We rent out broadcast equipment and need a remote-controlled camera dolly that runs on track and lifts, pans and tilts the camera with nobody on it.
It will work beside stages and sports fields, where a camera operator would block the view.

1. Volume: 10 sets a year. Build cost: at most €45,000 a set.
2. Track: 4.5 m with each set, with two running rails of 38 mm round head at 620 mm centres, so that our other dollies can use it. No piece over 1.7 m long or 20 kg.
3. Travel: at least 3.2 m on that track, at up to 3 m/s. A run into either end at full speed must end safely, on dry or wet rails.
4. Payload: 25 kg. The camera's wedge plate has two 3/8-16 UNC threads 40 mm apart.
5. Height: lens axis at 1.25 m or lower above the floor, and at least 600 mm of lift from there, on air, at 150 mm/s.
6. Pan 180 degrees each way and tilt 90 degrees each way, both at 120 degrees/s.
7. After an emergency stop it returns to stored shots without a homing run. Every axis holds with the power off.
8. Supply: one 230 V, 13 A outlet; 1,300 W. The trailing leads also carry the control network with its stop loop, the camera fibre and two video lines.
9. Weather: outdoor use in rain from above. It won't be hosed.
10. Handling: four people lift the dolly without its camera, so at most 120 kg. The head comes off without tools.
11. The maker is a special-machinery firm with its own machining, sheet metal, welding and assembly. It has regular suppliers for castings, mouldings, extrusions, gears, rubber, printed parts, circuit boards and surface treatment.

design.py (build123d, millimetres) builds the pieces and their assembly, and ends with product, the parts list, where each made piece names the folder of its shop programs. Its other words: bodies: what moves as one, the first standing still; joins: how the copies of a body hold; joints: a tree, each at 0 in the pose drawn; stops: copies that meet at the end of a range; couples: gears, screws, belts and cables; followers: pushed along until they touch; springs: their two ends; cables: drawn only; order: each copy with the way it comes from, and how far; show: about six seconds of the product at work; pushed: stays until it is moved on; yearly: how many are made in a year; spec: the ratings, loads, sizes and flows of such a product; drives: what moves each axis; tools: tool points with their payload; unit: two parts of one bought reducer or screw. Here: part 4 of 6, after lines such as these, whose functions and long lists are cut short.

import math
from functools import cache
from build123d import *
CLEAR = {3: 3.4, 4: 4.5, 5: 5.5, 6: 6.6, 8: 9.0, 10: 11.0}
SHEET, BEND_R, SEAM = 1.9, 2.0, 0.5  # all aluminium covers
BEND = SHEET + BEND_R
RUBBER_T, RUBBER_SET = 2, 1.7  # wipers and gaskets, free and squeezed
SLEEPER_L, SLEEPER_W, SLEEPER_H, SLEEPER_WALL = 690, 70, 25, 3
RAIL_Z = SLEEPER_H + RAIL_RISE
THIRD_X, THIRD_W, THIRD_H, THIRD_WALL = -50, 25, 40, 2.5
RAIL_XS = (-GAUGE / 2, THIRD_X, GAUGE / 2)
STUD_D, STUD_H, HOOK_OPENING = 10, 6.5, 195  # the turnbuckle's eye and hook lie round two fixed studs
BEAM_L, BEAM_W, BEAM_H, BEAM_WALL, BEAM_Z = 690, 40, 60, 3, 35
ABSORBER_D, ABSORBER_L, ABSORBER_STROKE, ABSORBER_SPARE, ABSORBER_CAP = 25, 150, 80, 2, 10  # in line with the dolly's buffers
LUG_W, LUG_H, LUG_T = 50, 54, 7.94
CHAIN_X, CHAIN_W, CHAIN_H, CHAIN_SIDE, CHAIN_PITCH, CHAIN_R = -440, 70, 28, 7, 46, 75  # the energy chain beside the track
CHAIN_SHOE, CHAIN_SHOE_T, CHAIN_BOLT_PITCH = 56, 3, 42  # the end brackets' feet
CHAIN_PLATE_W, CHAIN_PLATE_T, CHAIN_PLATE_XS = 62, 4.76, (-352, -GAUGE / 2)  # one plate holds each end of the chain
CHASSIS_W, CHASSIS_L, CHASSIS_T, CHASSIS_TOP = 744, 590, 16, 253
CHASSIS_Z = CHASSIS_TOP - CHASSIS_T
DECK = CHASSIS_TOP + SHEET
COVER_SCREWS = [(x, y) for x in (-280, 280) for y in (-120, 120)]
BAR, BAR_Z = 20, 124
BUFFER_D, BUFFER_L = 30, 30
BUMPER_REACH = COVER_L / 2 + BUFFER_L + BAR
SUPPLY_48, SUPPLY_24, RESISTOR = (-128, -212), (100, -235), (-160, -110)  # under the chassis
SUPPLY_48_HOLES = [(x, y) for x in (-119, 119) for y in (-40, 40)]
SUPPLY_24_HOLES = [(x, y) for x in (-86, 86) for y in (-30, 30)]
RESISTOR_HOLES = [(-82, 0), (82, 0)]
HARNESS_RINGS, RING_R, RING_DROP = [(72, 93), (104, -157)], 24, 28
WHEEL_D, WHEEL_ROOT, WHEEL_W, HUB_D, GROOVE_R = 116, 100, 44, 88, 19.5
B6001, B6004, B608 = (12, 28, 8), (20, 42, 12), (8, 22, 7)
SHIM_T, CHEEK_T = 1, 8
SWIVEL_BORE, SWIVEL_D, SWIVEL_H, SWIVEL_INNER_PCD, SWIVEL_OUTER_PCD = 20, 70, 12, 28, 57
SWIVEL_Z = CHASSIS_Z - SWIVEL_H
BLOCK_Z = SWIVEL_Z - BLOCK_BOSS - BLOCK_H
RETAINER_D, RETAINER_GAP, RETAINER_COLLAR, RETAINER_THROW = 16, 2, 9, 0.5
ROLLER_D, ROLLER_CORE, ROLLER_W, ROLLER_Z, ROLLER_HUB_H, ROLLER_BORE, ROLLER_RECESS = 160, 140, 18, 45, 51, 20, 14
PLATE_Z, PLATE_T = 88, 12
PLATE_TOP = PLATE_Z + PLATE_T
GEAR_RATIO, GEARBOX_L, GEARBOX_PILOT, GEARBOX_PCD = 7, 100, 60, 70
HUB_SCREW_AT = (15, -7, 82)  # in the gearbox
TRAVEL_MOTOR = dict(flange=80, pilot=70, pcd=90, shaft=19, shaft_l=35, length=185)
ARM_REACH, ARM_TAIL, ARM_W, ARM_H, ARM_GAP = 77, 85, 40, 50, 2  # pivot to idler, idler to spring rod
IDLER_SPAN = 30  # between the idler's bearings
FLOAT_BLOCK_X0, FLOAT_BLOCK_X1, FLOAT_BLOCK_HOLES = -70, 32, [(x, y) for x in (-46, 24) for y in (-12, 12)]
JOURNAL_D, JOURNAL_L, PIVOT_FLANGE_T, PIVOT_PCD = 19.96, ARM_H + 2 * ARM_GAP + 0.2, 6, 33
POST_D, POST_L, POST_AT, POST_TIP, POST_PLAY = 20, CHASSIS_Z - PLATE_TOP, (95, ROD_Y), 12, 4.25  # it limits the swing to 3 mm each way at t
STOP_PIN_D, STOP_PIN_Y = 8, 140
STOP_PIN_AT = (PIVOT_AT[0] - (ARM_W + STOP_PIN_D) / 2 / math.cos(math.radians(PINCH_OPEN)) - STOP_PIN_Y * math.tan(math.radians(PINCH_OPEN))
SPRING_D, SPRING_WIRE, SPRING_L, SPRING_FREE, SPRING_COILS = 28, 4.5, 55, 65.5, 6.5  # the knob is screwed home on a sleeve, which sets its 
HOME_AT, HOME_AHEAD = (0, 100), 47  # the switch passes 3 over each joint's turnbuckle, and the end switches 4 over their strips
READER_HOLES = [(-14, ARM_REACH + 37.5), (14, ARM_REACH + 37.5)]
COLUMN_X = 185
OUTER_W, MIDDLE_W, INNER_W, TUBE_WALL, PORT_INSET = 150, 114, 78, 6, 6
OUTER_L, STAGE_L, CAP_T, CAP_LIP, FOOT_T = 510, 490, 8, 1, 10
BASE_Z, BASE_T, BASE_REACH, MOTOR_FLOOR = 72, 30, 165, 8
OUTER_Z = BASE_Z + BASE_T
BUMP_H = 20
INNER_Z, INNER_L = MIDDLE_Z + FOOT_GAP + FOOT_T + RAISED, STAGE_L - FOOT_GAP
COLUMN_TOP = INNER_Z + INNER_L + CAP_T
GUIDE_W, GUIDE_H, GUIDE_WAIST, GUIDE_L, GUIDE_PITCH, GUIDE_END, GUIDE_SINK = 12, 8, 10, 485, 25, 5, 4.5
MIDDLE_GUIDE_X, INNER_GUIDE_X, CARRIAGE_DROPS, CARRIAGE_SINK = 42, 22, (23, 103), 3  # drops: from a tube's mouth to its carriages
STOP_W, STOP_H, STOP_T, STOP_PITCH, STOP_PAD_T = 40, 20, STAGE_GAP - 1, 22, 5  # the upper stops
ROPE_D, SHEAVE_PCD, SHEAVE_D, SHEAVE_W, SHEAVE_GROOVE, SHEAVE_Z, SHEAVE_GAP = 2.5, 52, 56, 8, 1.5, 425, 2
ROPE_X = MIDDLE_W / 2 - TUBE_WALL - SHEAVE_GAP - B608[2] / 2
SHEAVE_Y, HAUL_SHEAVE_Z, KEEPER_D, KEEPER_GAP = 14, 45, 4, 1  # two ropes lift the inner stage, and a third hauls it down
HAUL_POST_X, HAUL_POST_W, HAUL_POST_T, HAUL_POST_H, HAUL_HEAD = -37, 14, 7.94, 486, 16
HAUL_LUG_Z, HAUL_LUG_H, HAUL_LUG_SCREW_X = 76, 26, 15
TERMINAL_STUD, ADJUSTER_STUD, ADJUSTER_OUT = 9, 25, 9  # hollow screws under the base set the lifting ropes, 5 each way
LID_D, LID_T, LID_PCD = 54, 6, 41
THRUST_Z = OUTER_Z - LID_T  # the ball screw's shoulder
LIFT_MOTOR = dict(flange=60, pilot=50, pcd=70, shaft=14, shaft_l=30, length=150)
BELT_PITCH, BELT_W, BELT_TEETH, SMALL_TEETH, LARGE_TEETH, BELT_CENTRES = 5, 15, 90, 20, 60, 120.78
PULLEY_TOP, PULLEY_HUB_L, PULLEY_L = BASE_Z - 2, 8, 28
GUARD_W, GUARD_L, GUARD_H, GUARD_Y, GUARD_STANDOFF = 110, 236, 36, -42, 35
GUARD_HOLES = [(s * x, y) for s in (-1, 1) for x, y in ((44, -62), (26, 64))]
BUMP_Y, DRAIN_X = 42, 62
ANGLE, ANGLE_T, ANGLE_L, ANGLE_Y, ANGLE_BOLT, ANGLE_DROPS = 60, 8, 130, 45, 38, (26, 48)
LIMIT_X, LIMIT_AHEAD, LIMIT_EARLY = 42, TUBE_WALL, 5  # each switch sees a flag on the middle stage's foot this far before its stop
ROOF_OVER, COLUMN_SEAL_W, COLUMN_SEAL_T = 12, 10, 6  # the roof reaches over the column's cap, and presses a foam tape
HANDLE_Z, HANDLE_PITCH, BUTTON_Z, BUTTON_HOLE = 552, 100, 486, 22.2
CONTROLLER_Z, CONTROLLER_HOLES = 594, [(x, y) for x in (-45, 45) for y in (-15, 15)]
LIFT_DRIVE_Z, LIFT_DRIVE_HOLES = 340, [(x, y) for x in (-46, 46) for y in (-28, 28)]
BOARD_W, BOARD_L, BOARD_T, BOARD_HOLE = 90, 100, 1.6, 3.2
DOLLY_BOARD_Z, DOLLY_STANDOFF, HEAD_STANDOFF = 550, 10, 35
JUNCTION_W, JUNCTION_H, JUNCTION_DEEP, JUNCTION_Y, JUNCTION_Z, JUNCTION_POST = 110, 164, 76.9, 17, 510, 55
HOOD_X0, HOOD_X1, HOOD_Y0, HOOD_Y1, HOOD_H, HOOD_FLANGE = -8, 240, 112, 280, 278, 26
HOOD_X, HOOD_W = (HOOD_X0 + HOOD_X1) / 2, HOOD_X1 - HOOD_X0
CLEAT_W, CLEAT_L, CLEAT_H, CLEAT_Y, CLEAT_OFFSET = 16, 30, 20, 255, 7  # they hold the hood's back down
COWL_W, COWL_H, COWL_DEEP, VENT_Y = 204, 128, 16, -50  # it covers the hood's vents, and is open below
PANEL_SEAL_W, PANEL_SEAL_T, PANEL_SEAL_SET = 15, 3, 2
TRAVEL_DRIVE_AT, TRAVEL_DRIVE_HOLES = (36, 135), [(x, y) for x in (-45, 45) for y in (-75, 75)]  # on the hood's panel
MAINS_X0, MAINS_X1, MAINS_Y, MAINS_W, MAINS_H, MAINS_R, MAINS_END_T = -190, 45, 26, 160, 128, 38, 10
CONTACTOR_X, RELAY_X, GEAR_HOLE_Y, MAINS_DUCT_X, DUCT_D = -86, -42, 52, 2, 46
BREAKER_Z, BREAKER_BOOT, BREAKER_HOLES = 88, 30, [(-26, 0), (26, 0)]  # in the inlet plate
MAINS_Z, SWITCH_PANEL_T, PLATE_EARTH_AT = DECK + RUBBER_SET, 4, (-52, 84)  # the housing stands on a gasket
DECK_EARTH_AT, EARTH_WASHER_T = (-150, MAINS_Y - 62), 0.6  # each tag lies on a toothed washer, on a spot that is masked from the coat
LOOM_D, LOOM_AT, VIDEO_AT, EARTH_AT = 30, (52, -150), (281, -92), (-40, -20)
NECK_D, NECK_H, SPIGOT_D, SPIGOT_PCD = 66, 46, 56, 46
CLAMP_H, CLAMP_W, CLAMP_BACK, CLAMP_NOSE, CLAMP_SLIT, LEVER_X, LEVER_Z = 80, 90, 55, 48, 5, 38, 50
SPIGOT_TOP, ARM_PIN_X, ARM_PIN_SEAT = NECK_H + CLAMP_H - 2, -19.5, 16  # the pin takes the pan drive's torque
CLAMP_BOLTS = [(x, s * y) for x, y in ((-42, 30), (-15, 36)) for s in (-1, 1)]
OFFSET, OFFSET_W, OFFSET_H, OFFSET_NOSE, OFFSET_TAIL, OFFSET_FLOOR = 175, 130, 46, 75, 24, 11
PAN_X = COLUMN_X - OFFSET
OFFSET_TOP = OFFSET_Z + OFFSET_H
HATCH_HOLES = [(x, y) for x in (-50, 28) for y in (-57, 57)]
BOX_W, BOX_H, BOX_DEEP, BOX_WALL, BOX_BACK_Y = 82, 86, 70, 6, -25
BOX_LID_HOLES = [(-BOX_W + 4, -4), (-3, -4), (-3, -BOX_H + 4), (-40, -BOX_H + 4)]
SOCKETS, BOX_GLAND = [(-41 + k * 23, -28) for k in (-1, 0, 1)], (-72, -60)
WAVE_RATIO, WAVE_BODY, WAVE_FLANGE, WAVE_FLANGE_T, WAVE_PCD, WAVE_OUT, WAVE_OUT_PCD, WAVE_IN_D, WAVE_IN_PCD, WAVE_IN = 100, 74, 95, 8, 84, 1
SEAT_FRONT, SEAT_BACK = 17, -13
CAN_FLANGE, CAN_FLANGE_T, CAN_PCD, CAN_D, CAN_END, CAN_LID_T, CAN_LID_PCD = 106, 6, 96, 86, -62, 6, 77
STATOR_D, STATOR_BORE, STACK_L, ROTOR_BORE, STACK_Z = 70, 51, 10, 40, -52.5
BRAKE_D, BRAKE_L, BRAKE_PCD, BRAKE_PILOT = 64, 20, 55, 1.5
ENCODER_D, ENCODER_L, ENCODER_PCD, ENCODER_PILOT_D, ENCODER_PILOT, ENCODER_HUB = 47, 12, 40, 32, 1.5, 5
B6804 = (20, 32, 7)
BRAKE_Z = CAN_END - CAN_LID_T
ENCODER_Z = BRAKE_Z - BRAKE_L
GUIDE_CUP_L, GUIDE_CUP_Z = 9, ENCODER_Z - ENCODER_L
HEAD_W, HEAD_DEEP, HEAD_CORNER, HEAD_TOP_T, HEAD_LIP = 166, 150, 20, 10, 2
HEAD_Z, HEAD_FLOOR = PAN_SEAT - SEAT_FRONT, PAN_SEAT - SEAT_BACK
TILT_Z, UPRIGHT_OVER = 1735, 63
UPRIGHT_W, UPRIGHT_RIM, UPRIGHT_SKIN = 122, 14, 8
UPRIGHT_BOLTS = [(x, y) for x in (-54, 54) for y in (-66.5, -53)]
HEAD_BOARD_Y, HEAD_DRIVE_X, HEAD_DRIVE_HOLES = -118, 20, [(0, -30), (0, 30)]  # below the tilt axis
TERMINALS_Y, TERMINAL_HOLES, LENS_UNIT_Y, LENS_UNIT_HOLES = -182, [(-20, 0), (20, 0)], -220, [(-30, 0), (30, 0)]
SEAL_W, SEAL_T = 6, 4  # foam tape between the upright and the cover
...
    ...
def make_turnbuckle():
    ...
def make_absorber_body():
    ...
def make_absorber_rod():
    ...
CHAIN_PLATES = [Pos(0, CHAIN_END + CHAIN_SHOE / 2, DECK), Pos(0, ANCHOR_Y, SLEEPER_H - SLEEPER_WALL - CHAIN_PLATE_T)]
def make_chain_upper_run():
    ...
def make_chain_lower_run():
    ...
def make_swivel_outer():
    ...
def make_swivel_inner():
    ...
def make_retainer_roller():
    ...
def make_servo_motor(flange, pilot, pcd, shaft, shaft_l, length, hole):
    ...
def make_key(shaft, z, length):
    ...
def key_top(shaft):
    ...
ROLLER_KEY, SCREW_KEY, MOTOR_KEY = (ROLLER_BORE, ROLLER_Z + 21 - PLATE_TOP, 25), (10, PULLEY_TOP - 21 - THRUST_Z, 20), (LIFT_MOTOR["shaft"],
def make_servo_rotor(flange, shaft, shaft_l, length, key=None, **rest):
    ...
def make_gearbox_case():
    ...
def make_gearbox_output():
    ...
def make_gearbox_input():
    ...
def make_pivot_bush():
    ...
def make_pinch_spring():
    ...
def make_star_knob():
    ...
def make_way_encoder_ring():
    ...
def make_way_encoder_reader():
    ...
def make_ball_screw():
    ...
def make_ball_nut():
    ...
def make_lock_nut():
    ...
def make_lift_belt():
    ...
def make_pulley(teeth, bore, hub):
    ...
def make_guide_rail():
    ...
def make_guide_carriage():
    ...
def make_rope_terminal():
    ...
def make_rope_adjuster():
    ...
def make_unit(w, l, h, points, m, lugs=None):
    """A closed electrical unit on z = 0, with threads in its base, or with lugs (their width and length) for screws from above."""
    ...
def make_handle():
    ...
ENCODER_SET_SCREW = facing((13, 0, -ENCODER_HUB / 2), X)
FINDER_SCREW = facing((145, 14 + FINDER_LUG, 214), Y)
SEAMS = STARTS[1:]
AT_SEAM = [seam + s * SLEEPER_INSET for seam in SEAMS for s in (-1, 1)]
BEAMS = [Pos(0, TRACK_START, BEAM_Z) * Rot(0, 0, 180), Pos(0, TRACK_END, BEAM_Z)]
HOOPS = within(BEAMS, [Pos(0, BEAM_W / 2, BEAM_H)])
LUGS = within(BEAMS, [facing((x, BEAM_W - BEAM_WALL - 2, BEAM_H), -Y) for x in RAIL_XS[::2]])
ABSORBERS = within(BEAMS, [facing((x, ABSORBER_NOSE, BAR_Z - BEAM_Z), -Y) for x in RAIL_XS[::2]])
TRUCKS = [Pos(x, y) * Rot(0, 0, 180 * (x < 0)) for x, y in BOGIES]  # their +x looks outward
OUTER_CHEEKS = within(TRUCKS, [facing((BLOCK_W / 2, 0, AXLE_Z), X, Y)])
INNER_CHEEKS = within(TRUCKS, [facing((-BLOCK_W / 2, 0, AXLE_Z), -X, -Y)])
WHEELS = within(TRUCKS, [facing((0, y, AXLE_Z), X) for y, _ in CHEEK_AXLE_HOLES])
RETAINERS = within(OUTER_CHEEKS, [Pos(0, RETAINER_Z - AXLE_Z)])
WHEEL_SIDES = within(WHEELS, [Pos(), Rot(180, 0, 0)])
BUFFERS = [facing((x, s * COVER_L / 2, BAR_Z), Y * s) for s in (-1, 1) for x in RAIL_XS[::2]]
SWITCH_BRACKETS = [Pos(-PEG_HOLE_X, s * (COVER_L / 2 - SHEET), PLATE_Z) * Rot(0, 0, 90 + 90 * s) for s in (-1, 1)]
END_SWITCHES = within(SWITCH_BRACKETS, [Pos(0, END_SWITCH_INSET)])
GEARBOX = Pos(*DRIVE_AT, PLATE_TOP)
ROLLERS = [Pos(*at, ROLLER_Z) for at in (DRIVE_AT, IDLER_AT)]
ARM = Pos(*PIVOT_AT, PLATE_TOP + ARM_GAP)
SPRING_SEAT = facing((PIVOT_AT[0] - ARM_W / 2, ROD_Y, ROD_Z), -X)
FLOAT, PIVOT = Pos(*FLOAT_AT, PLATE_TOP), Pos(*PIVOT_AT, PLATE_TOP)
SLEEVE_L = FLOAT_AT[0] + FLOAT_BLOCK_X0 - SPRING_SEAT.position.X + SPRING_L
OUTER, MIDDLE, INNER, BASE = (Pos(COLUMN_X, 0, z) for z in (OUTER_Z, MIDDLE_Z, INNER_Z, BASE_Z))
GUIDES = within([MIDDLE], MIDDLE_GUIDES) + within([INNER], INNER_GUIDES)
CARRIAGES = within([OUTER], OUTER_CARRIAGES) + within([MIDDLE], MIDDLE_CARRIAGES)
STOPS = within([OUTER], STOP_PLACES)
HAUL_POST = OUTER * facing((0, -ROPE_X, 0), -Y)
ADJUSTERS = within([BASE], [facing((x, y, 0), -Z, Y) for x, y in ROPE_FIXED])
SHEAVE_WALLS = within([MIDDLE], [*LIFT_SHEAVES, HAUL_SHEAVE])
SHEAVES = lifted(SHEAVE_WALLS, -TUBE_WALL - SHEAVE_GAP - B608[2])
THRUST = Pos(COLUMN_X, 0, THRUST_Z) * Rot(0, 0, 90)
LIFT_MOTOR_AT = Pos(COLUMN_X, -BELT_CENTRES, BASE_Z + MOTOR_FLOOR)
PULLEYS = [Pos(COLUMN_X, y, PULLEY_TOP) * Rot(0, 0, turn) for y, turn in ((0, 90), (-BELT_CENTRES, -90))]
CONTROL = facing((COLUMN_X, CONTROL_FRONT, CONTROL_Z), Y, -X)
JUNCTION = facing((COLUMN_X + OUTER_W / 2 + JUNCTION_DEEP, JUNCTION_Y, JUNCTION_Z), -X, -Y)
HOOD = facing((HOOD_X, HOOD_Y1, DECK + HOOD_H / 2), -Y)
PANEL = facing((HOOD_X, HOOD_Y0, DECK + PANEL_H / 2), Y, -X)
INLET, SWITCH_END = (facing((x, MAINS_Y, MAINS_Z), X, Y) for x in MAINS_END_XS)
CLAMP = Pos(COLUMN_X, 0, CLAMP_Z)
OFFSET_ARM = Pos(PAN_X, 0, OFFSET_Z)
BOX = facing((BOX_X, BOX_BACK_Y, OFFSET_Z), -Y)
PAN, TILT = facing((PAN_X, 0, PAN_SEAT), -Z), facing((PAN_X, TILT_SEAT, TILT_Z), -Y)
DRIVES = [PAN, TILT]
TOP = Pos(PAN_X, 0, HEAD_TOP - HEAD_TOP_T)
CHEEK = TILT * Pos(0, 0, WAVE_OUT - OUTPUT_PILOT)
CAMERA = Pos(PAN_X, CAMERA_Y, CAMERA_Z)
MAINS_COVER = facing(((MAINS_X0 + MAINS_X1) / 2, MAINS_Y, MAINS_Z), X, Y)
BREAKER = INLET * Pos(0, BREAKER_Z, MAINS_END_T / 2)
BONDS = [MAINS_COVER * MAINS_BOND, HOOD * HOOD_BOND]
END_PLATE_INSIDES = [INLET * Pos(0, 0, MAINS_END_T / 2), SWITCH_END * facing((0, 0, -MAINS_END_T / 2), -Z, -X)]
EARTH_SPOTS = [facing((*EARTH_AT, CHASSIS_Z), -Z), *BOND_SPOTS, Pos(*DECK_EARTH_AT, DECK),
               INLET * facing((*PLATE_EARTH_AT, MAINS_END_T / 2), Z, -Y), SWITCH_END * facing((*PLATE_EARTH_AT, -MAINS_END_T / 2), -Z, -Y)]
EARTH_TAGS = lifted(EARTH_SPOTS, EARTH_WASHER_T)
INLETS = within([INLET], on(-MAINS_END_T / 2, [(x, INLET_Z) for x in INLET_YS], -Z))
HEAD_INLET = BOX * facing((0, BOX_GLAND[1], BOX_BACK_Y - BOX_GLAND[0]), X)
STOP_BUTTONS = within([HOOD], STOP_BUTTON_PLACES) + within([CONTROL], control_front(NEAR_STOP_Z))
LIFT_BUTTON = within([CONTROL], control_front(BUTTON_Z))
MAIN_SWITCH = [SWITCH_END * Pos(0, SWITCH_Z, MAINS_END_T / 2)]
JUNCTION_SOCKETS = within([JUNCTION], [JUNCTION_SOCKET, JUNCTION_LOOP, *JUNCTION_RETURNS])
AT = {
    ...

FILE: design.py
    "Joint cone": [facing((x, y, RAIL_Z), Y) for y in SEAMS for x in RAIL_XS[::2]],
    "Joint tongue": [facing((THIRD_X, y, SLEEPER_H + THIRD_H / 2), Z, Y) for y in SEAMS],
    "Turnbuckle": [Pos(0, y, SLEEPER_H) for y in SEAMS],
    "Turnbuckle screw": on(SLEEPER_H - SLEEPER_WALL, [(0, y) for y in AT_SEAM], -Z),
    "Stud sleeve": on(SLEEPER_H, [(0, y) for y in AT_SEAM]),
    "Turnbuckle nut": on(SLEEPER_H + STUD_H, [(0, y) for y in AT_SEAM]),
    "End plug": within(BEAMS, [facing((x, 0, RAIL_Z - BEAM_Z), Y) for x in RAIL_XS[::2]]),
    "End beam": BEAMS,
    "Beam screw": within(BEAMS, [facing((x, BEAM_WALL, RAIL_Z - BEAM_Z), Y) for x in RAIL_XS[::2]]),
    "Absorber lug": LUGS,
    "Shock absorber": ABSORBERS,
    "Absorber nut": [lug * facing((0, BAR_Z - BEAM_Z - BEAM_H, z), way) for lug in LUGS for z, way in ((0, -Z), (LUG_T, Z))],
    "Energy chain lower run": [Pos(CHAIN_X, 0)],
    "Stop hoop": HOOPS,
    "Shock absorber rod": ABSORBERS,
    "Energy chain upper run": [Pos(CHAIN_X, 0)],
    "Chain plate": CHAIN_PLATES,
    "Chain screw": within(CHAIN_PLATES, on(CHAIN_PLATE_T + CHAIN_SHOE_T, CHAIN_BOLTS)),
    # chassis
    "Chassis plate": [Pos(0, 0, CHASSIS_Z)],
    "Chassis cover": [Pos(0, 0, DECK)],
    "Cover screw": on(DECK, COVER_SCREWS),
    "Bumper bracket": [facing((x, 0, CHASSIS_Z), X * s, Y * s) for s in (-1, 1) for x in RAIL_XS[::2]],
    "Bracket screw": on(CHASSIS_TOP, BRACKET_HOLES),
    "Bumper buffer": BUFFERS,
    "Bumper bar": [facing((0, s * (BUMPER_REACH - BAR / 2), BAR_Z), Y * s) for s in (-1, 1)],
    "Bar screw": lifted(BUFFERS, BUFFER_L + BAR),
    "Drive supply": on(CHASSIS_Z, [SUPPLY_48], -Z),
    "Logic supply": on(CHASSIS_Z, [SUPPLY_24], -Z),
    "Braking resistor": on(CHASSIS_Z, [RESISTOR], -Z),
    "Supply screw": on(CHASSIS_Z - 3, UNDERSLUNG_HOLES, -Z),
    "Harness ring": on(CHASSIS_Z, HARNESS_RINGS, -Z),
    "Duct bush": on(DECK, DUCTS),
    "Chain plate screw": within(CHAIN_PLATES[:1], on(CHAIN_PLATE_T, [(x, 0) for x in CHAIN_PLATE_XS])),
    "Switch bracket": SWITCH_BRACKETS,
    "Switch bracket nut": within(SWITCH_BRACKETS, SWITCH_BRACKET_NUTS),
    "Switch bracket screw": SKIRT_SCREWS,
    "End switch": END_SWITCHES,
    "End switch nut": within(END_SWITCHES, [facing((0, 0, 0), -Z), Pos(0, 0, SHEET)]),
    "Earth washer": EARTH_SPOTS,
    "Earth tag": EARTH_TAGS,
    "Bonding screw": BONDS,
    "Bonding nut": lifted(EARTH_TAGS[1:3], 1),
    "Earth screw": lifted(EARTH_TAGS[:1] + EARTH_TAGS[3:], 1),
    # bogies
    "Swivel outer ring": lifted(TRUCKS, SWIVEL_Z),
    "Swivel inner ring": lifted(TRUCKS, SWIVEL_Z),
    "Swivel screw": within(TRUCKS, on(SWIVEL_Z + 3.3, ring(SWIVEL_OUTER_PCD, 6), -Z)),
    "Bogie block": lifted(TRUCKS, BLOCK_Z),
    "Block screw": within(TRUCKS, on(BLOCK_Z, ring(SWIVEL_INNER_PCD, 6), -Z)),
    "Outer cheek": OUTER_CHEEKS,
    "Inner cheek": INNER_CHEEKS,
    "Outer cheek screw": within(OUTER_CHEEKS, on(CHEEK_T, CHEEK_TOP_HOLES + CHEEK_AXLE_HOLES)),
    "Inner cheek screw": within(INNER_CHEEKS, on(CHEEK_T, CHEEK_TOP_HOLES)),
    "Axle screw": within(INNER_CHEEKS, on(CHEEK_T, CHEEK_AXLE_HOLES)),
    "Retainer spacer": lifted(RETAINERS, -RETAINER_GAP),
    "Retainer nut": within(RETAINERS, [Pos(RETAINER_THROW, 0, CHEEK_T)]),
    "Retainer roller": lifted(RETAINERS, -RETAINER_GAP),
    "Wheel hub": WHEELS,
    "Wheel tyre": WHEELS,
    "Wheel axle": WHEELS,
    "Wheel bearing outer ring": lifted(WHEEL_SIDES, WHEEL_W / 2 - B6001[2]),
    "Wheel bearing inner ring": lifted(WHEEL_SIDES, WHEEL_W / 2 - B6001[2]),
    "Wheel shim": lifted(WHEEL_SIDES, WHEEL_W / 2),
    # pinch drive
    "Drive post": [Pos(*POST_AT, PLATE_TOP)],
    "Float post": [FLOAT],
    "Post head screw": on(CHASSIS_TOP, [*FLOAT_HOLES, POST_AT]),
    "Post washer": [FLOAT * facing((0, 0, -ARM_GAP), -Z), PIVOT * Pos(0, 0, JOURNAL_L)],
    "Post end screw, thread lock": [FLOAT * facing((0, 0, -ARM_GAP - 2), -Z), PIVOT * Pos(0, 0, JOURNAL_L + 2)],
    "Drive plate": [Pos(0, 0, PLATE_Z)],
    "Float block": [FLOAT],
    "Float block screw": within([FLOAT], on(-PLATE_T, FLOAT_BLOCK_HOLES, -Z)),
    "Pivot post": [PIVOT],
    "Post foot screw": within([PIVOT], on(-PLATE_T - PIVOT_FLANGE_T, ring(PIVOT_PCD, 4, 45), -Z)),
    "Travel gearbox": [GEARBOX],
    "Travel gearbox output": [GEARBOX],
    "Travel gearbox input": [GEARBOX],
    "Gearbox screw": within([GEARBOX], on(-PLATE_T, ring(GEARBOX_PCD, 4, 45), -Z)),
    "Travel motor": lifted([GEARBOX], GEARBOX_L),
    "Travel motor rotor": lifted([GEARBOX], GEARBOX_L),
    "Travel motor screw": within([GEARBOX], on(GEARBOX_L + 8, ring(TRAVEL_MOTOR["pcd"], 4, 45))),
    "Hub screw": [GEARBOX * facing(HUB_SCREW_AT, -Y)],
    "Roller key": [GEARBOX],
    "Roller hub": ROLLERS,
    "Roller tyre": ROLLERS,
    "Roller washer": within(ROLLERS, on(ROLLER_RECESS, [(0, 0)], -Z)),
    "Roller screw, thread lock": within(ROLLERS, on(ROLLER_RECESS - 2, [(0, 0)], -Z)),
    "Idler arm": [ARM],
    "Pivot bush": within([ARM, FLOAT], [Pos(), facing((0, 0, ARM_H), -Z)]),
    "Idler shaft": ROLLERS[1:],
    "Idler bearing outer ring": [ROLLERS[1] * Pos(0, 0, IDLER_SEAT + k * IDLER_SPAN) for k in (0, 1)],
    "Idler bearing inner ring": [ROLLERS[1] * Pos(0, 0, IDLER_SEAT + k * IDLER_SPAN) for k in (0, 1)],
    "Idler spacer": lifted(ROLLERS[1:], IDLER_SEAT + B6004[2]),
    "Idler circlip": lifted(ROLLERS[1:], IDLER_CLIP),
    "Way encoder ring": [ARM * Pos(0, ARM_REACH, ARM_H)],
    "Way encoder set screw": [ARM * facing((13.5, ARM_REACH, ARM_H + 14), X)],
    "Way encoder reader": lifted([ARM], ARM_H),
    "Reader screw": within([ARM], on(ARM_H + 10, READER_HOLES)),
    "Arm stop pin": [Pos(*STOP_PIN_AT, PLATE_Z)],
    "Pinch spring": [SPRING_SEAT],
    "Spring sleeve": lifted([SPRING_SEAT], SPRING_L - SLEEVE_L),
    "Spring washer": lifted([SPRING_SEAT], SPRING_L),
    "Pinch knob": lifted([SPRING_SEAT], SPRING_L + 2),
    "Home switch": [Pos(*HOME_AT, PLATE_Z)],
    "Switch nut": on(PLATE_Z, [HOME_AT], -Z) + within([OUTER], LIMIT_TAPS),
    # column
    "Column base": [BASE],
    "Base screw": within([BASE], on(0, ports(OUTER_W), -Z)),
    "Outer tube": [OUTER],
    "Middle tube": [MIDDLE],
    "Inner tube": [INNER],
    "Blanking screw, thread lock": within([INNER], INNER_BLANKS) + within([MIDDLE], MIDDLE_BLANKS),
    "Guide rail": GUIDES,
    "Guide rail screw": within(GUIDES, on(GUIDE_H - GUIDE_SINK, GUIDE_HOLES)),
    "Guide carriage": CARRIAGES,

    "Carriage screw": carriage_screws(CARRIAGES, CARRIAGE_SINK),
    "Stop block": lifted(STOPS, -TUBE_WALL),
    "Stop pad": within(STOPS, [facing((0, -STOP_H / 2, -TUBE_WALL - STOP_T / 2), -Y)]),
    "Stop block screw": pair(STOPS, STOP_PITCH),
    "Outer wiper": lifted([OUTER], OUTER_L),
    "Middle wiper": lifted([MIDDLE], STAGE_L),
    "Outer cap": lifted([OUTER], OUTER_L + RUBBER_SET),
    "Middle cap": lifted([MIDDLE], STAGE_L + RUBBER_SET),
    "Column cap": lifted([INNER], INNER_L),
    "Cap screw, thread lock": [p for tube, w, l in ((OUTER, OUTER_W, OUTER_L), (MIDDLE, MIDDLE_W, STAGE_L), (INNER, INNER_W, INNER_L)) for p in within([tube], on(l + CAP_T, ports(w)))],
    "Middle foot": lifted([MIDDLE], -FOOT_T),
    "Inner foot": lifted([INNER], -FOOT_T),
    "Foot screw": within([MIDDLE], on(-FOOT_T, ports(MIDDLE_W), -Z)) + within([INNER], on(-FOOT_T, ports(INNER_W), -Z)),
    "Rope sheave": SHEAVES,
    "Sheave bearing outer ring": SHEAVES,
    "Sheave bearing inner ring": SHEAVES,
    "Sheave pin": SHEAVES,
    "Sheave spacer": lifted(SHEAVES, B608[2]),
    "Sheave screw": SHEAVE_WALLS[:2],
    "Haul sheave screw": [MIDDLE * HAUL_SHEAVE_SCREW],
    "Rope keeper": within(within([MIDDLE], KEEPERS), [facing((0, 0, 0), -Z)]),
    "Haul post": [HAUL_POST],
    "Haul post screw": within([OUTER], on(-10, [HAUL_POST_AT], -Z)),
    "Haul lug": [INNER * HAUL_LUG],
    "Haul lug screw, thread lock": within([INNER * HAUL_LUG], on(STOP_T, HAUL_LUG_HOLES)),
    "Rope terminal": within([INNER], on(0, ROPE_MOVING) + on(HAUL_LUG_Z, [(SHEAVE_PCD / 2, -ROPE_X)], -Z)) + within([OUTER], on(HAUL_POST_H - HAUL_HEAD, [(-SHEAVE_PCD / 2, -ROPE_X)], -Z)),
    "Rope adjuster": lifted(ADJUSTERS, ADJUSTER_OUT),
    "Adjuster lock nut": ADJUSTERS,
    "Column buffer": within([OUTER], on(0, [(0, -BUMP_Y), (0, BUMP_Y)])),
    "Ball screw": [THRUST],
    "Ball nut": lifted([MIDDLE], -FOOT_T),
    "Ball nut screw": within([MIDDLE], on(-FOOT_T - 10, NUT_HOLES, -Z)),
    "Thrust bearing outer ring": [THRUST * Pos(0, 0, -k * B6001[2]) for k in (2, 1)],
    "Thrust bearing inner ring": [THRUST * Pos(0, 0, -k * B6001[2]) for k in (2, 1)],
    "Bearing lid": [Pos(COLUMN_X, 0, THRUST_Z)],
    "Bearing lid screw": within([OUTER], on(0, ring(LID_PCD, 4))),
    "Lock nut": lifted([THRUST], -2 * B6001[2]),
    "Screw pulley": PULLEYS[:1],
    "Motor pulley": PULLEYS[1:],
    "Screw key": [THRUST],
    "Motor key": [LIFT_MOTOR_AT * Rot(0, 0, -90)],
    "Pulley set screw": [pulley * facing((key_top(key[0]) + 5, 0, -PULLEY_HUB_L / 2), X) for pulley, key in zip(PULLEYS, (SCREW_KEY, MOTOR_KEY))],
    "Lift belt": [PULLEYS[0] * Pos(0, 0, -(PULLEY_L + PULLEY_HUB_L) / 2) * Rot(0, 0, 180)],
    "Lift motor": [LIFT_MOTOR_AT * Rot(0, 0, 180)],
    "Lift motor rotor": [LIFT_MOTOR_AT * Rot(0, 0, -90)],
    "Lift motor screw, thread lock": within([BASE], on(MOTOR_FLOOR + 8, LIFT_MOTOR_HOLES)),
    "Lift motor washer": within([BASE], on(0, LIFT_MOTOR_HOLES, -Z)),
    "Lift motor nut": within([BASE], on(-1, LIFT_MOTOR_HOLES, -Z)),
    "Guard standoff": within([BASE], on(0, GUARD_HOLES, -Z)),
    "Belt guard": [BASE * Pos(0, GUARD_Y, -GUARD_STANDOFF - SHEET)],
    "Guard screw": within([BASE], on(-GUARD_STANDOFF - SHEET, GUARD_HOLES, -Z)),
    "Column angle": [Pos(COLUMN_X, 0, CHASSIS_Z) * Rot(0, 0, a) * Pos(OUTER_W / 2, 0) for a in (180, 0)],
    "Angle screw": lifted(within([OUTER], ANGLE_SCREWS), ANGLE_T),
    "Angle nut": within(within([OUTER], ANGLE_SCREWS), [facing((0, 0, -TUBE_WALL), -Z)]),
    "Column washer": on(CHASSIS_Z - ANGLE_T, ANGLE_HOLES, -Z),
    "Column bolt": on(CHASSIS_Z - ANGLE_T - 2, ANGLE_HOLES, -Z),
    "Limit switch": within([OUTER], LIMIT_TAPS),
    # control housing and junction box
    "Column seal": [Pos(COLUMN_X, (COLUMN_SEAL_W - OUTER_W) / 2, OUTER_Z + OUTER_L + CAP_T)],
    "Control housing": [CONTROL],
    "Control housing screw": lifted(within([OUTER], CONTROL_TAPS), SHEET),
    "Handle": within([CONTROL], control_front(HANDLE_Z)),
    "Handle screw": pair([CONTROL * Pos(0, HANDLE_Z - CONTROL_Z, SHEET)], HANDLE_PITCH),
    "Lift button": LIFT_BUTTON,
    "Lift button contacts": lifted(LIFT_BUTTON, -SHEET),
    "Motion controller": [CONTROL * Pos(0, CONTROLLER_Z - CONTROL_Z, SHEET)],
    "Controller screw": within([CONTROL], control_front(CONTROLLER_Z, CONTROLLER_HOLES)),
    "Lift servo drive": [OUTER * outer_face(LIFT_DRIVE_Z, -Y)],
    "Lift drive screw, thread lock": lifted(within([OUTER], LIFT_DRIVE_TAPS), 3),
    "Short standoff": within([OUTER], BOARD_TAPS),
    "Long standoff": within([TILT], HEAD_BOARD_TAPS),
    "Axis board": [OUTER * outer_face(DOLLY_BOARD_Z, -Y) * Pos(0, 0, DOLLY_STANDOFF), TILT * facing((0, HEAD_BOARD_Y, UPRIGHT_FLOOR - HEAD_STANDOFF), -Z)],
    "Board screw": lifted(within([OUTER], BOARD_TAPS), DOLLY_STANDOFF + BOARD_T) + lifted(within([TILT], HEAD_BOARD_TAPS), HEAD_STANDOFF + BOARD_T),
    "Junction gasket": [JUNCTION * facing((0, 0, JUNCTION_DEEP), -Z)],
    "Junction box": [JUNCTION],
    "Junction spacer": within([OUTER], JUNCTION_TAPS),
    "Junction screw": within([JUNCTION], on(0, JUNCTION_HOLES, -Z)),
    "Junction gland": [JUNCTION * JUNCTION_GLAND],
    "Junction gland nut": [JUNCTION * JUNCTION_GLAND * facing((0, 0, -SHEET), -Z)],
    "Outlet gland": [JUNCTION * JUNCTION_OUTLET],
    "Outlet gland nut": [JUNCTION * JUNCTION_OUTLET * facing((0, 0, -SHEET), -Z)],
    "Video socket": JUNCTION_SOCKETS,
    "Video socket nut": within(JUNCTION_SOCKETS, [facing((0, 0, -SHEET), -Z)]),
    # motor hood and mains housing
    "Hood panel": [PANEL],
    "Panel seal": [Pos(HOOD_X, HOOD_Y0 + BEND + 2 + PANEL_SEAL_W / 2, DECK + PANEL_H)],
    "Panel nut": within([PANEL], PANEL_NUTS),
    "Panel screw": on(DECK + SHEET, HOOD_FEET),
    "Travel servo drive": [PANEL * Pos(*PANEL_DRIVE, SHEET)],
    "Travel drive screw": within([PANEL], on(0, shifted(TRAVEL_DRIVE_HOLES, PANEL_DRIVE), -Z)),
    "Hood cleat": on(DECK, CLEATS),
    "Cleat screw": on(DECK + CLEAT_H, CLEAT_HOLES),
    "Motor hood": [HOOD],
    "Vent cowl": [HOOD * facing((0, VENT_Y, -COWL_DEEP), Z)],
    "Hood screw": within(within([PANEL], PANEL_NUTS), [facing((0, 0, -2 * SHEET), -Z)]) + within([HOOD], HOOD_CLEAT_SCREWS),
    "Stop button": STOP_BUTTONS,
    "Stop button contacts": lifted(STOP_BUTTONS, -SHEET),
    "Mains gasket": [Pos((MAINS_X0 + MAINS_X1) / 2, MAINS_Y, DECK)],
    "End plate gasket": END_PLATE_INSIDES,
    "Inlet plate": [INLET],
    "Switch plate": [SWITCH_END],
    "End plate screw": on(CHASSIS_Z, MAINS_FEET, -Z),
    "Mains inlet": INLETS[:1],
    "Mains plug": INLETS[:1],
    "Signal inlet": INLETS[1:],
    "Signal plug": INLETS[1:],
    "Main switch": MAIN_SWITCH,
    "Main switch contacts": lifted(MAIN_SWITCH, -SWITCH_PANEL_T),
    "Circuit breaker": [BREAKER],
    "Breaker screw": within([BREAKER], on(-MAINS_END_T, BREAKER_HOLES, -Z)),
    "Contactor": [Pos(CONTACTOR_X, MAINS_Y, DECK)],
    "Safety relay": [Pos(RELAY_X, MAINS_Y, DECK)],
    "Switchgear screw": on(DECK + 3, SWITCHGEAR_HOLES),
    "Mains cover": [MAINS_COVER],
    "Mains cover screw": lifted(within([INLET], INLET_TAPS) + within([SWITCH_END], SWITCH_END_TAPS), SHEET),
    "Loom gland": [Pos(*LOOM_AT, DECK)],
    "Deck gland": [Pos(*VIDEO_AT, DECK)],
    # offset arm
    "Column spigot": [Pos(COLUMN_X, 0, COLUMN_TOP)],
    "Spigot screw": within([INNER], on(INNER_L, ring(SPIGOT_PCD, 4), -Z)),
    "Arm pin": [Pos(COLUMN_X + ARM_PIN_X, 0, COLUMN_TOP + SPIGOT_TOP - ARM_PIN_SEAT)],
    "Arm clamp": [CLAMP],
    "Clamping lever": [CLAMP * facing((LEVER_X, -CLAMP_W / 2, LEVER_Z), -Y)],
    "Offset arm": [OFFSET_ARM],
    "Pan stop pin": [Pos(PAN_X + STOP_R, 0, OFFSET_TOP + STOP_REACH - STOP_PIN_L)],
    "Clamp bolt": within([CLAMP], on(CLAMP_H + OFFSET_H - 12, CLAMP_BOLTS)),
    "Arm hatch": [OFFSET_ARM],
    "Hatch screw, thread lock": within([OFFSET_ARM], on(-SHEET, HATCH_HOLES, -Z)),
    "Socket box": [BOX],
    "Socket box screw": within([OFFSET_ARM], on(OFFSET_H - 12, OFFSET_BOX_BOLTS)),
    "Socket box lid": [BOX],
    "Box lid screw": within([BOX], on(-SHEET, BOX_LID_HOLES, -Z)),
    "Socket plate": lifted([BOX], BOX_DEEP),
    "Head inlet": [HEAD_INLET],
    "Head plug": [HEAD_INLET],
    "Head socket": within([BOX], on(BOX_DEEP + SHEET, SOCKETS)),
    "Pan stop dog": [Pos(PAN_X, 0, OFFSET_TOP)],
    # pan and tilt drives
    "Reducer housing": DRIVES,
    "Reducer output": DRIVES,
    "Reducer input": DRIVES,
    "Reducer screw": within(DRIVES, on(WAVE_FLANGE_T, ring(WAVE_PCD, 12))),
    "Output screw": within(DRIVES, on(WAVE_OUT + OFFSET_FLOOR, ring(WAVE_OUT_PCD, 8))),
    "Rotor shaft": DRIVES,
    "Rotor screw": within(DRIVES, on(STACK_Z, ring(WAVE_IN_PCD, 6), -Z)),
    "Head motor rotor": lifted(DRIVES, STACK_Z),
    "Head motor stator": lifted(DRIVES, STACK_Z),
    "Head motor windings": lifted(DRIVES, STACK_Z),
    "Motor housing": DRIVES,
    "Motor housing screw": within(DRIVES, on(SEAT_BACK - CAN_FLANGE_T, ring(CAN_PCD, 4, 45), -Z)),
    "Motor lid": DRIVES,
    "Motor lid screw": within(DRIVES, on(BRAKE_Z - BRAKE_PILOT, ring(CAN_LID_PCD, 4, 45), -Z)),
    "Rotor bearing outer ring": lifted(DRIVES, CAN_END + 2 - B6804[2]),
    "Rotor bearing inner ring": lifted(DRIVES, CAN_END + 2 - B6804[2]),
    "Head brake": lifted(DRIVES, BRAKE_Z),
    "Head brake disc": lifted(DRIVES, BRAKE_Z),
    "Brake screw": within(DRIVES, on(ENCODER_Z, ring(BRAKE_PCD, 3, 90), -Z)),
    "Head encoder": lifted(DRIVES, ENCODER_Z),
    "Head encoder ring": lifted(DRIVES, GUIDE_CUP_Z),
    "Encoder set screw": within(lifted(DRIVES, GUIDE_CUP_Z), [ENCODER_SET_SCREW * Pos(0, 0, -0.02)]),
    "Liner guide": lifted(DRIVES, GUIDE_CUP_Z),
    "Encoder screw": within(DRIVES, on(GUIDE_CUP_Z - GUIDE_CUP_L, ring(ENCODER_PCD, 2), -Z)),
    "Cable liner": lifted(DRIVES, WAVE_OUT + OFFSET_FLOOR),
    # head
    "Head base": [PAN],
    "Head upright": [TILT],
    "Upright bolt": within([Pos(PAN_X, 0)], on(HEAD_Z + 7, UPRIGHT_BOLTS, -Z)),
    "Head servo drive": within([TILT], on(UPRIGHT_FLOOR, [(s * HEAD_DRIVE_X, HEAD_BOARD_Y) for s in (-1, 1)], -Z)),
    "Head drive screw": lifted(within([TILT], HEAD_DRIVE_TAPS + LENS_UNIT_TAPS), 3),
    "Lens interface": [TILT * facing((0, LENS_UNIT_Y, UPRIGHT_FLOOR), -Z, -X)],
    "Terminal strip": [TILT * facing((0, TERMINALS_Y, UPRIGHT_FLOOR), -Z)],
    "Terminal strip screw": lifted(within([TILT], TERMINAL_TAPS), 5),
    "Head seal": [facing((PAN_X + s * UPRIGHT_W / 2, 2 + (SEAL_W - HEAD_DEEP) / 2, (HEAD_FLOOR + TILT_Z + UPRIGHT_OVER) / 2), X * s, Z) for s in (-1, 1)],
    "Head top": [TOP],
    "Head top screw": within([TOP], on(HEAD_TOP_T, TOP_BOLTS)),
    "Head cover": [Pos(PAN_X, 0, HEAD_Z)],
    "Head cover screw": within([Pos(PAN_X, 0, HEAD_Z)], HEAD_COVER_HOLES),
    "Cradle cheek": [CHEEK],
    "Tilt stop pin": [CHEEK * facing((0, -STOP_R, STOP_PIN_L - STOP_REACH), -Z)],
    "Camera platform": [Pos(PAN_X, PLATFORM_Y, CAMERA_Z - PLATFORM_T)],
    "Platform bolt": within([CHEEK], on(6.5, CRADLE_BOLTS, -Z)),
    "Camera screw": within([CAMERA], on(-PLATFORM_T, [(x, 0) for x in CAMERA_SCREW_XS], -Z)),
    "Wedge plate": [CAMERA],
    "Camera body": [CAMERA],
    "Zoom lens": [CAMERA],
    "Viewfinder": [CAMERA],
    "Microphone": [CAMERA],
    "Viewfinder screw": [CAMERA * FINDER_SCREW],
}

CAP, BUTTON, SUNK, GRUB = "ISO4762", "ISO7380", "ISO10642", "ISO4026"
SCREWS = {
    "Rail screw": (CAP, 6, 12), "Third rail screw": (CAP, 6, 20), "Turnbuckle screw": (CAP, 6, 16), "Beam screw": (CAP, 8, 20),
    "Anchor screw": (CAP, 6, 16), "Strip screw": (CAP, 6, 12), "Chain screw": (BUTTON, 5, 8), "Chain plate screw": (CAP, 6, 20), "Switch bracket screw": (BUTTON, 4, 8),
    "Cover screw": (BUTTON, 5, 12), "Bracket screw": (SUNK, 6, 30), "Bar screw": (BUTTON, 8, 30), "Supply screw": (CAP, 4, 12), "Earth screw": (CAP, 5, 10), "Bonding screw": (BUTTON, 5, 12),
    "Swivel screw": (CAP, 3, 16), "Block screw": (CAP, 3, 30), "Outer cheek screw": (SUNK, 6, 20), "Inner cheek screw": (SUNK, 6, 20), "Axle screw": (SUNK, 6, 20),
    "Post foot screw": (CAP, 5, 16), "Post end screw, thread lock": (CAP, 6, 16), "Float block screw": (CAP, 6, 25), "Post head screw": (SUNK, 6, 30), "Gearbox screw": (CAP, 6, 25), "Travel motor screw": (CAP, 6, 20), "Hub screw": (CAP, 5, 16), "Roller screw, thread lock": (CAP, 6, 16),
    "Way encoder set screw": (GRUB, 4, 6), "Reader screw": (CAP, 3, 16),
    "Base screw": (SUNK, 5, 40), "Guide rail screw": (CAP, 3, 8), "Carriage screw": (CAP, 3, 6), "Stop block screw": (SUNK, 6, 16), "Cap screw, thread lock": (SUNK, 5, 20), "Foot screw": (SUNK, 5, 20), "Sheave screw": (SUNK, 5, 16),
    "Blanking screw, thread lock": (GRUB, 6, 6), "Haul sheave screw": (SUNK, 5, 12), "Haul post screw": (CAP, 4, 20), "Haul lug screw, thread lock": (SUNK, 4, 16),
    "Ball nut screw": (CAP, 5, 16), "Bearing lid screw": (SUNK, 4, 16), "Pulley set screw": (GRUB, 4, 5), "Lift motor screw, thread lock": (CAP, 5, 25), "Guard screw": (BUTTON, 4, 8), "Angle screw": (CAP, 6, 20), "Column bolt": (CAP, 10, 25),
    "Control housing screw": (BUTTON, 4, 8), "Handle screw": (BUTTON, 5, 12), "Controller screw": (BUTTON, 4, 8), "Lift drive screw, thread lock": (BUTTON, 4, 8), "Board screw": (BUTTON, 3, 6), "Junction screw": (BUTTON, 4, 8),
    "Panel screw": (BUTTON, 5, 12), "Travel drive screw": (BUTTON, 4, 8), "Cleat screw": (CAP, 5, 30), "Hood screw": (BUTTON, 4, 8), "Breaker screw": (BUTTON, 4, 16), "End plate screw": (CAP, 5, 30), "Switchgear screw": (CAP, 4, 12), "Mains cover screw": (BUTTON, 4, 8),
    "Spigot screw": (CAP, 6, 20), "Clamp bolt": (CAP, 8, 50), "Hatch screw, thread lock": (BUTTON, 3, 8), "Socket box screw": (CAP, 4, 40), "Box lid screw": (BUTTON, 3, 8),
    "Reducer screw": (CAP, 3, 16), "Output screw": (CAP, 4, 16), "Rotor screw": (CAP, 3, 25), "Motor housing screw": (CAP, 4, 12), "Motor lid screw": (CAP, 3, 12), "Brake screw": (CAP, 3, 25), "Encoder screw": (CAP, 3, 25),
    "Encoder set screw": (GRUB, 3, 4), "Terminal strip screw": (CAP, 3, 12),
    "Upright bolt": (CAP, 6, 35), "Head drive screw": (BUTTON, 3, 8), "Head top screw": (SUNK, 5, 20), "Head cover screw": (BUTTON, 4, 8), "Platform bolt": (CAP, 6, 25), "Viewfinder screw": (CAP, 5, 20),
}
SWITCHGEAR_LUGS = [(0, -GEAR_HOLE_Y), (0, GEAR_HOLE_Y)]


def placed(name, piece):
    return [place * piece for place in AT[name]]


def screws(name):
    return placed(name, make_screw(*SCREWS[name]))


if __name__ == "__main__":
    assembly = Compound(children=[
        *placed("Sleeper", make_sleeper()),  # Sleeper
        *placed("Joint sleeper", make_joint_sleeper()),  # Joint sleeper
        *placed("Running rail", make_running_rail()),  # Running rail
        *placed("Third rail", make_third_rail()),  # Third rail
        *screws("Rail screw"),  # Rail screw
        *screws("Anchor screw"),  # Anchor screw
        *placed("Limit strip", make_limit_strip()),  # Limit strip
        *screws("Strip screw"),  # Strip screw
        *placed("Rivet nut", make_rivet_nut()),  # Rivet nut
        *screws("Third rail screw"),  # Third rail screw
        *placed("Joint cone", make_joint_cone()),  # Joint cone
        *placed("Joint tongue", make_joint_tongue()),  # Joint tongue
        *placed("Turnbuckle", make_turnbuckle()),  # Turnbuckle
        *screws("Turnbuckle screw"),  # Turnbuckle screw
        *placed("Stud sleeve", make_ring(6.4, STUD_D, STUD_H)),  # Stud sleeve
        *placed("Turnbuckle nut", make_flange_nut()),  # Turnbuckle nut
        *placed("End plug", make_end_plug()),  # End plug
        *placed("End beam", make_end_beam()),  # End beam
        *screws("Beam screw"),  # Beam screw
        *placed("Stop hoop", make_stop_hoop()),  # Stop hoop
        *placed("Absorber lug", make_absorber_lug()),  # Absorber lug
        *placed("Shock absorber", make_absorber_body()),  # Shock absorber
        *placed("Shock absorber rod", make_absorber_rod()),  # Shock absorber rod
        *placed("Absorber nut", make_nut(ABSORBER_D, 32, 8)),  # Absorber nut
        *placed("Energy chain lower run", make_chain_lower_run()),  # Energy chain lower run
        *placed("Energy chain upper run", make_chain_upper_run()),  # Energy chain upper run
        *placed("Chain plate", make_chain_plate()),  # Chain plate
        *screws("Chain screw"),  # Chain screw
        *placed("Chassis plate", make_chassis_plate()),  # Chassis plate
        *placed("Chassis cover", make_chassis_cover()),  # Chassis cover
        *screws("Cover screw"),  # Cover screw
        *placed("Bumper bracket", make_bumper_bracket()),  # Bumper bracket
        *screws("Bracket screw"),  # Bracket screw
        *placed("Bumper buffer", make_buffer(BUFFER_D, BUFFER_L, 8, 18, 12)),  # Bumper buffer
        *placed("Bumper bar", make_bumper_bar()),  # Bumper bar
        *screws("Bar screw"),  # Bar screw
        *placed("Drive supply", make_unit(225, 124, 41, SUPPLY_48_HOLES, 4, lugs=(252, 124))),  # Drive supply
        *placed("Logic supply", make_unit(159, 97, 30, SUPPLY_24_HOLES, 4, lugs=(186, 97))),  # Logic supply
        *placed("Braking resistor", make_unit(150, 40, 20, RESISTOR_HOLES, 4, lugs=(178, 40))),  # Braking resistor
        *screws("Supply screw"),  # Supply screw
        *placed("Harness ring", make_harness_ring()),  # Harness ring
        *placed("Duct bush", make_duct_bush()),  # Duct bush
        *screws("Chain plate screw"),  # Chain plate screw
        *placed("Switch bracket", make_switch_bracket()),  # Switch bracket
        *placed("Switch bracket nut", make_clinch_nut()),  # Switch bracket nut
        *screws("Switch bracket screw"),  # Switch bracket screw
        *placed("End switch", make_proximity_switch(HOME_AHEAD)),  # End switch
        *placed("End switch nut", make_nut(12, 17, 4)),  # End switch nut
        *placed("Earth washer", make_ring(5.3, 10, EARTH_WASHER_T)),  # Earth washer
        *placed("Earth tag", make_earth_tag()),  # Earth tag
        *screws("Bonding screw"),  # Bonding screw
        *placed("Bonding nut", make_nut(5, 8, 4.7)),  # Bonding nut
        *screws("Earth screw"),  # Earth screw
        *placed("Swivel outer ring", make_swivel_outer()),  # Swivel outer ring
        *placed("Swivel inner ring", make_swivel_inner()),  # Swivel inner ring
        *screws("Swivel screw"),  # Swivel screw
        *placed("Bogie block", make_bogie_block()),  # Bogie block
        *screws("Block screw"),  # Block screw
        *placed("Outer cheek", make_outer_cheek()),  # Outer cheek
        *placed("Inner cheek", make_inner_cheek()),  # Inner cheek
        *screws("Outer cheek screw"),  # Outer cheek screw
        *screws("Inner cheek screw"),  # Inner cheek screw
        *screws("Axle screw"),  # Axle screw
        *placed("Retainer spacer", make_ring(RETAINER_COLLAR + 0.1, 14, RETAINER_GAP)),  # Retainer spacer
        *placed("Retainer nut", make_flange_nut()),  # Retainer nut
        *placed("Retainer roller", make_retainer_roller()),  # Retainer roller
        *placed("Wheel hub", make_wheel_hub()),  # Wheel hub
        *placed("Wheel tyre", make_wheel_tyre()),  # Wheel tyre
        *placed("Wheel axle", make_wheel_axle()),  # Wheel axle
        *placed("Wheel bearing outer ring", make_bearing_outer(B6001)),  # Wheel bearing outer ring
        *placed("Wheel bearing inner ring", make_bearing_inner(B6001)),  # Wheel bearing inner ring
        *placed("Wheel shim", make_ring(12.1, 18, SHIM_T)),  # Wheel shim
        *placed("Drive plate", make_drive_plate()),  # Drive plate
        *placed("Drive post", make_drive_post()),  # Drive post
        *placed("Pivot post", make_pivot_post()),  # Pivot post
        *screws("Post foot screw"),  # Post foot screw
        *screws("Post head screw"),  # Post head screw
        *placed("Float post", make_float_post()),  # Float post
        *placed("Post washer", make_ring(6.6, 28, 2)),  # Post washer
        *screws("Post end screw, thread lock"),  # Post end screw, thread lock
        *placed("Float block", make_float_block()),  # Float block
        *screws("Float block screw"),  # Float block screw
        *placed("Travel gearbox", make_gearbox_case()),  # Travel gearbox
        *placed("Travel gearbox output", make_gearbox_output()),  # Travel gearbox output
        *placed("Travel gearbox input", make_gearbox_input()),  # Travel gearbox input
        *screws("Gearbox screw"),  # Gearbox screw
        *placed("Travel motor", make_servo_motor(**TRAVEL_MOTOR, hole=CLEAR[6])),  # Travel motor
        *placed("Travel motor rotor", make_servo_rotor(**TRAVEL_MOTOR)),  # Travel motor rotor
        *screws("Travel motor screw"),  # Travel motor screw
        *screws("Hub screw"),  # Hub screw
        *placed("Roller key", make_key(*ROLLER_KEY)),  # Roller key
        *placed("Roller hub", make_roller_hub()),  # Roller hub
        *placed("Roller tyre", make_roller_tyre()),  # Roller tyre
        *placed("Roller washer", make_ring(6.6, 28, 2)),  # Roller washer
        *screws("Roller screw, thread lock"),  # Roller screw, thread lock
        *placed("Idler arm", make_idler_arm()),  # Idler arm
        *placed("Pivot bush", make_pivot_bush()),  # Pivot bush
        *placed("Idler shaft", make_idler_shaft()),  # Idler shaft
        *placed("Idler bearing outer ring", make_bearing_outer(B6004)),  # Idler bearing outer ring
        *placed("Idler bearing inner ring", make_bearing_inner(B6004)),  # Idler bearing inner ring
        *placed("Idler spacer", make_ring(20.1, 25, IDLER_SPAN - B6004[2])),  # Idler spacer
        *placed("Idler circlip", make_circlip()),  # Idler circlip
        *placed("Way encoder ring", make_way_encoder_ring()),  # Way encoder ring
        *screws("Way encoder set screw"),  # Way encoder set screw
        *placed("Way encoder reader", make_way_encoder_reader()),  # Way encoder reader
        *screws("Reader screw"),  # Reader screw
        *placed("Arm stop pin", make_dowel(STOP_PIN_D, 30)),  # Arm stop pin
        *placed("Pinch spring", make_pinch_spring()),  # Pinch spring
        *placed("Spring sleeve", make_ring(8.4, 12, SLEEVE_L)),  # Spring sleeve
        *placed("Spring washer", make_ring(8.4, 30, 2)),  # Spring washer
        *placed("Pinch knob", make_star_knob()),  # Pinch knob
        *placed("Home switch", make_proximity_switch(HOME_AHEAD)),  # Home switch
        *placed("Switch nut", make_nut(12, 17, 4)),  # Switch nut
        *placed("Column base", make_column_base()),  # Column base
        *screws("Base screw"),  # Base screw
        *placed("Outer tube", make_outer_tube()),  # Outer tube
        *placed("Middle tube", make_middle_tube()),  # Middle tube
        *placed("Inner tube", make_inner_tube()),  # Inner tube
        *screws("Blanking screw, thread lock"),  # Blanking screw, thread lock
        *placed("Guide rail", make_guide_rail()),  # Guide rail
        *screws("Guide rail screw"),  # Guide rail screw
        *placed("Guide carriage", make_guide_carriage()),  # Guide carriage
        *screws("Carriage screw"),  # Carriage screw
        *placed("Stop block", make_stop_block()),  # Stop block
        *placed("Stop pad", make_stop_pad()),  # Stop pad
        *screws("Stop block screw"),  # Stop block screw
        *placed("Outer wiper", make_outer_wiper()),  # Outer wiper
        *placed("Middle wiper", make_middle_wiper()),  # Middle wiper
        *placed("Outer cap", make_outer_cap()),  # Outer cap
        *placed("Middle cap", make_middle_cap()),  # Middle cap
        *placed("Column cap", make_column_cap()),  # Column cap

        *screws("Cap screw, thread lock"),  # Cap screw, thread lock
        *placed("Middle foot", make_middle_foot()),  # Middle foot
        *placed("Inner foot", make_inner_foot()),  # Inner foot
        *screws("Foot screw"),  # Foot screw
        *placed("Rope sheave", make_rope_sheave()),  # Rope sheave
        *placed("Sheave bearing outer ring", make_bearing_outer(B608)),  # Sheave bearing outer ring
        *placed("Sheave bearing inner ring", make_bearing_inner(B608)),  # Sheave bearing inner ring
        *placed("Sheave pin", make_sheave_pin()),  # Sheave pin
        *placed("Sheave spacer", make_ring(8.1, 12, SHEAVE_GAP)),  # Sheave spacer
        *screws("Sheave screw"),  # Sheave screw
        *screws("Haul sheave screw"),  # Haul sheave screw
        *placed("Rope keeper", make_dowel(KEEPER_D, 16)),  # Rope keeper
        *placed("Haul post", make_haul_post()),  # Haul post
        *screws("Haul post screw"),  # Haul post screw
        *placed("Haul lug", make_haul_lug()),  # Haul lug
        *screws("Haul lug screw, thread lock"),  # Haul lug screw, thread lock
        *placed("Rope terminal", make_rope_terminal()),  # Rope terminal
        *placed("Rope adjuster", make_rope_adjuster()),  # Rope adjuster
        *placed("Adjuster lock nut", make_nut(8, 13, 4)),  # Adjuster lock nut
        *placed("Column buffer", make_buffer(20, BUMP_H, 6, 12)),  # Column buffer
        *placed("Ball screw", make_ball_screw()),  # Ball screw
        *placed("Ball nut", make_ball_nut()),  # Ball nut
        *screws("Ball nut screw"),  # Ball nut screw
        *placed("Thrust bearing outer ring", make_bearing_outer(B6001)),  # Thrust bearing outer ring
        *placed("Thrust bearing inner ring", make_bearing_inner(B6001)),  # Thrust bearing inner ring
        *placed("Bearing lid", make_bearing_lid()),  # Bearing lid
        *screws("Bearing lid screw"),  # Bearing lid screw
        *placed("Lock nut", make_lock_nut()),  # Lock nut
        *placed("Screw pulley", make_pulley(LARGE_TEETH, 10, 30)),  # Screw pulley
        *placed("Motor pulley", make_pulley(SMALL_TEETH, LIFT_MOTOR["shaft"], 28)),  # Motor pulley
        *placed("Screw key", make_key(*SCREW_KEY)),  # Screw key
        *placed("Motor key", make_key(*MOTOR_KEY)),  # Motor key
        *screws("Pulley set screw"),  # Pulley set screw
        *placed("Lift belt", make_lift_belt()),  # Lift belt
        *placed("Lift motor", make_servo_motor(**LIFT_MOTOR, hole=CLEAR[5])),  # Lift motor
        *placed("Lift motor rotor", make_servo_rotor(**LIFT_MOTOR, key=MOTOR_KEY)),  # Lift motor rotor
        *screws("Lift motor screw, thread lock"),  # Lift motor screw, thread lock
        *placed("Lift motor washer", make_ring(5.3, 10, 1)),  # Lift motor washer
        *placed("Lift motor nut", make_nut(5, 8, 4.7)),  # Lift motor nut
        *placed("Guard standoff", make_standoff(4, 7, GUARD_STANDOFF, 6)),  # Guard standoff
        *placed("Belt guard", make_belt_guard()),  # Belt guard
        *screws("Guard screw"),  # Guard screw
        *placed("Column angle", make_column_angle()),  # Column angle
        *screws("Angle screw"),  # Angle screw
        *placed("Angle nut", make_flange_nut()),  # Angle nut
        *placed("Column washer", make_ring(10.5, 20, 2)),  # Column washer
        *screws("Column bolt"),  # Column bolt
        *placed("Limit switch", make_proximity_switch(LIMIT_AHEAD)),  # Limit switch
        *placed("Control housing", make_control_housing()),  # Control housing
        *placed("Column seal", make_tape(OUTER_W - 2, COLUMN_SEAL_W, COLUMN_SEAL_T)),  # Column seal
        *screws("Control housing screw"),  # Control housing screw
        *placed("Handle", make_handle()),  # Handle
        *screws("Handle screw"),  # Handle screw
        *placed("Lift button", make_panel_head(22, 5)),  # Lift button
        *placed("Lift button contacts", make_contact_block()),  # Lift button contacts
        *placed("Motion controller", make_unit(110, 48, 25, CONTROLLER_HOLES, 4)),  # Motion controller
        *screws("Controller screw"),  # Controller screw
        *placed("Lift servo drive", make_unit(80, 72, 32, LIFT_DRIVE_HOLES, 4, lugs=(104, 72))),  # Lift servo drive
        *screws("Lift drive screw, thread lock"),  # Lift drive screw, thread lock
        *placed("Short standoff", make_standoff(3, 5.5, DOLLY_STANDOFF, 5)),  # Short standoff
        *placed("Long standoff", make_standoff(3, 5.5, HEAD_STANDOFF, 6)),  # Long standoff
        *placed("Axis board", make_axis_board()),  # Axis board
        *screws("Board screw"),  # Board screw
        *placed("Junction box", make_junction_box()),  # Junction box
        *placed("Junction gasket", make_junction_gasket()),  # Junction gasket
        *placed("Junction spacer", make_standoff(4, 7, JUNCTION_DEEP - SHEET, 4.5)),  # Junction spacer
        *screws("Junction screw"),  # Junction screw
        *placed("Junction gland", make_gland(36, LOOM_D + 0.5, 12)),  # Junction gland
        *placed("Junction gland nut", make_nut(36, 42, 5)),  # Junction gland nut
        *placed("Outlet gland", make_gland(20, 10, 10)),  # Outlet gland
        *placed("Outlet gland nut", make_nut(20, 24, 5)),  # Outlet gland nut
        *placed("Video socket", make_socket()),  # Video socket
        *placed("Video socket nut", make_nut(12, 15, 3)),  # Video socket nut
        *placed("Hood panel", make_hood_panel()),  # Hood panel
        *placed("Panel seal", make_tape(PANEL_W - 1, PANEL_SEAL_W, PANEL_SEAL_T)),  # Panel seal
        *placed("Panel nut", make_clinch_nut()),  # Panel nut
        *screws("Panel screw"),  # Panel screw
        *placed("Travel servo drive", make_unit(104, 180, 55, TRAVEL_DRIVE_HOLES, 4)),  # Travel servo drive
        *screws("Travel drive screw"),  # Travel drive screw
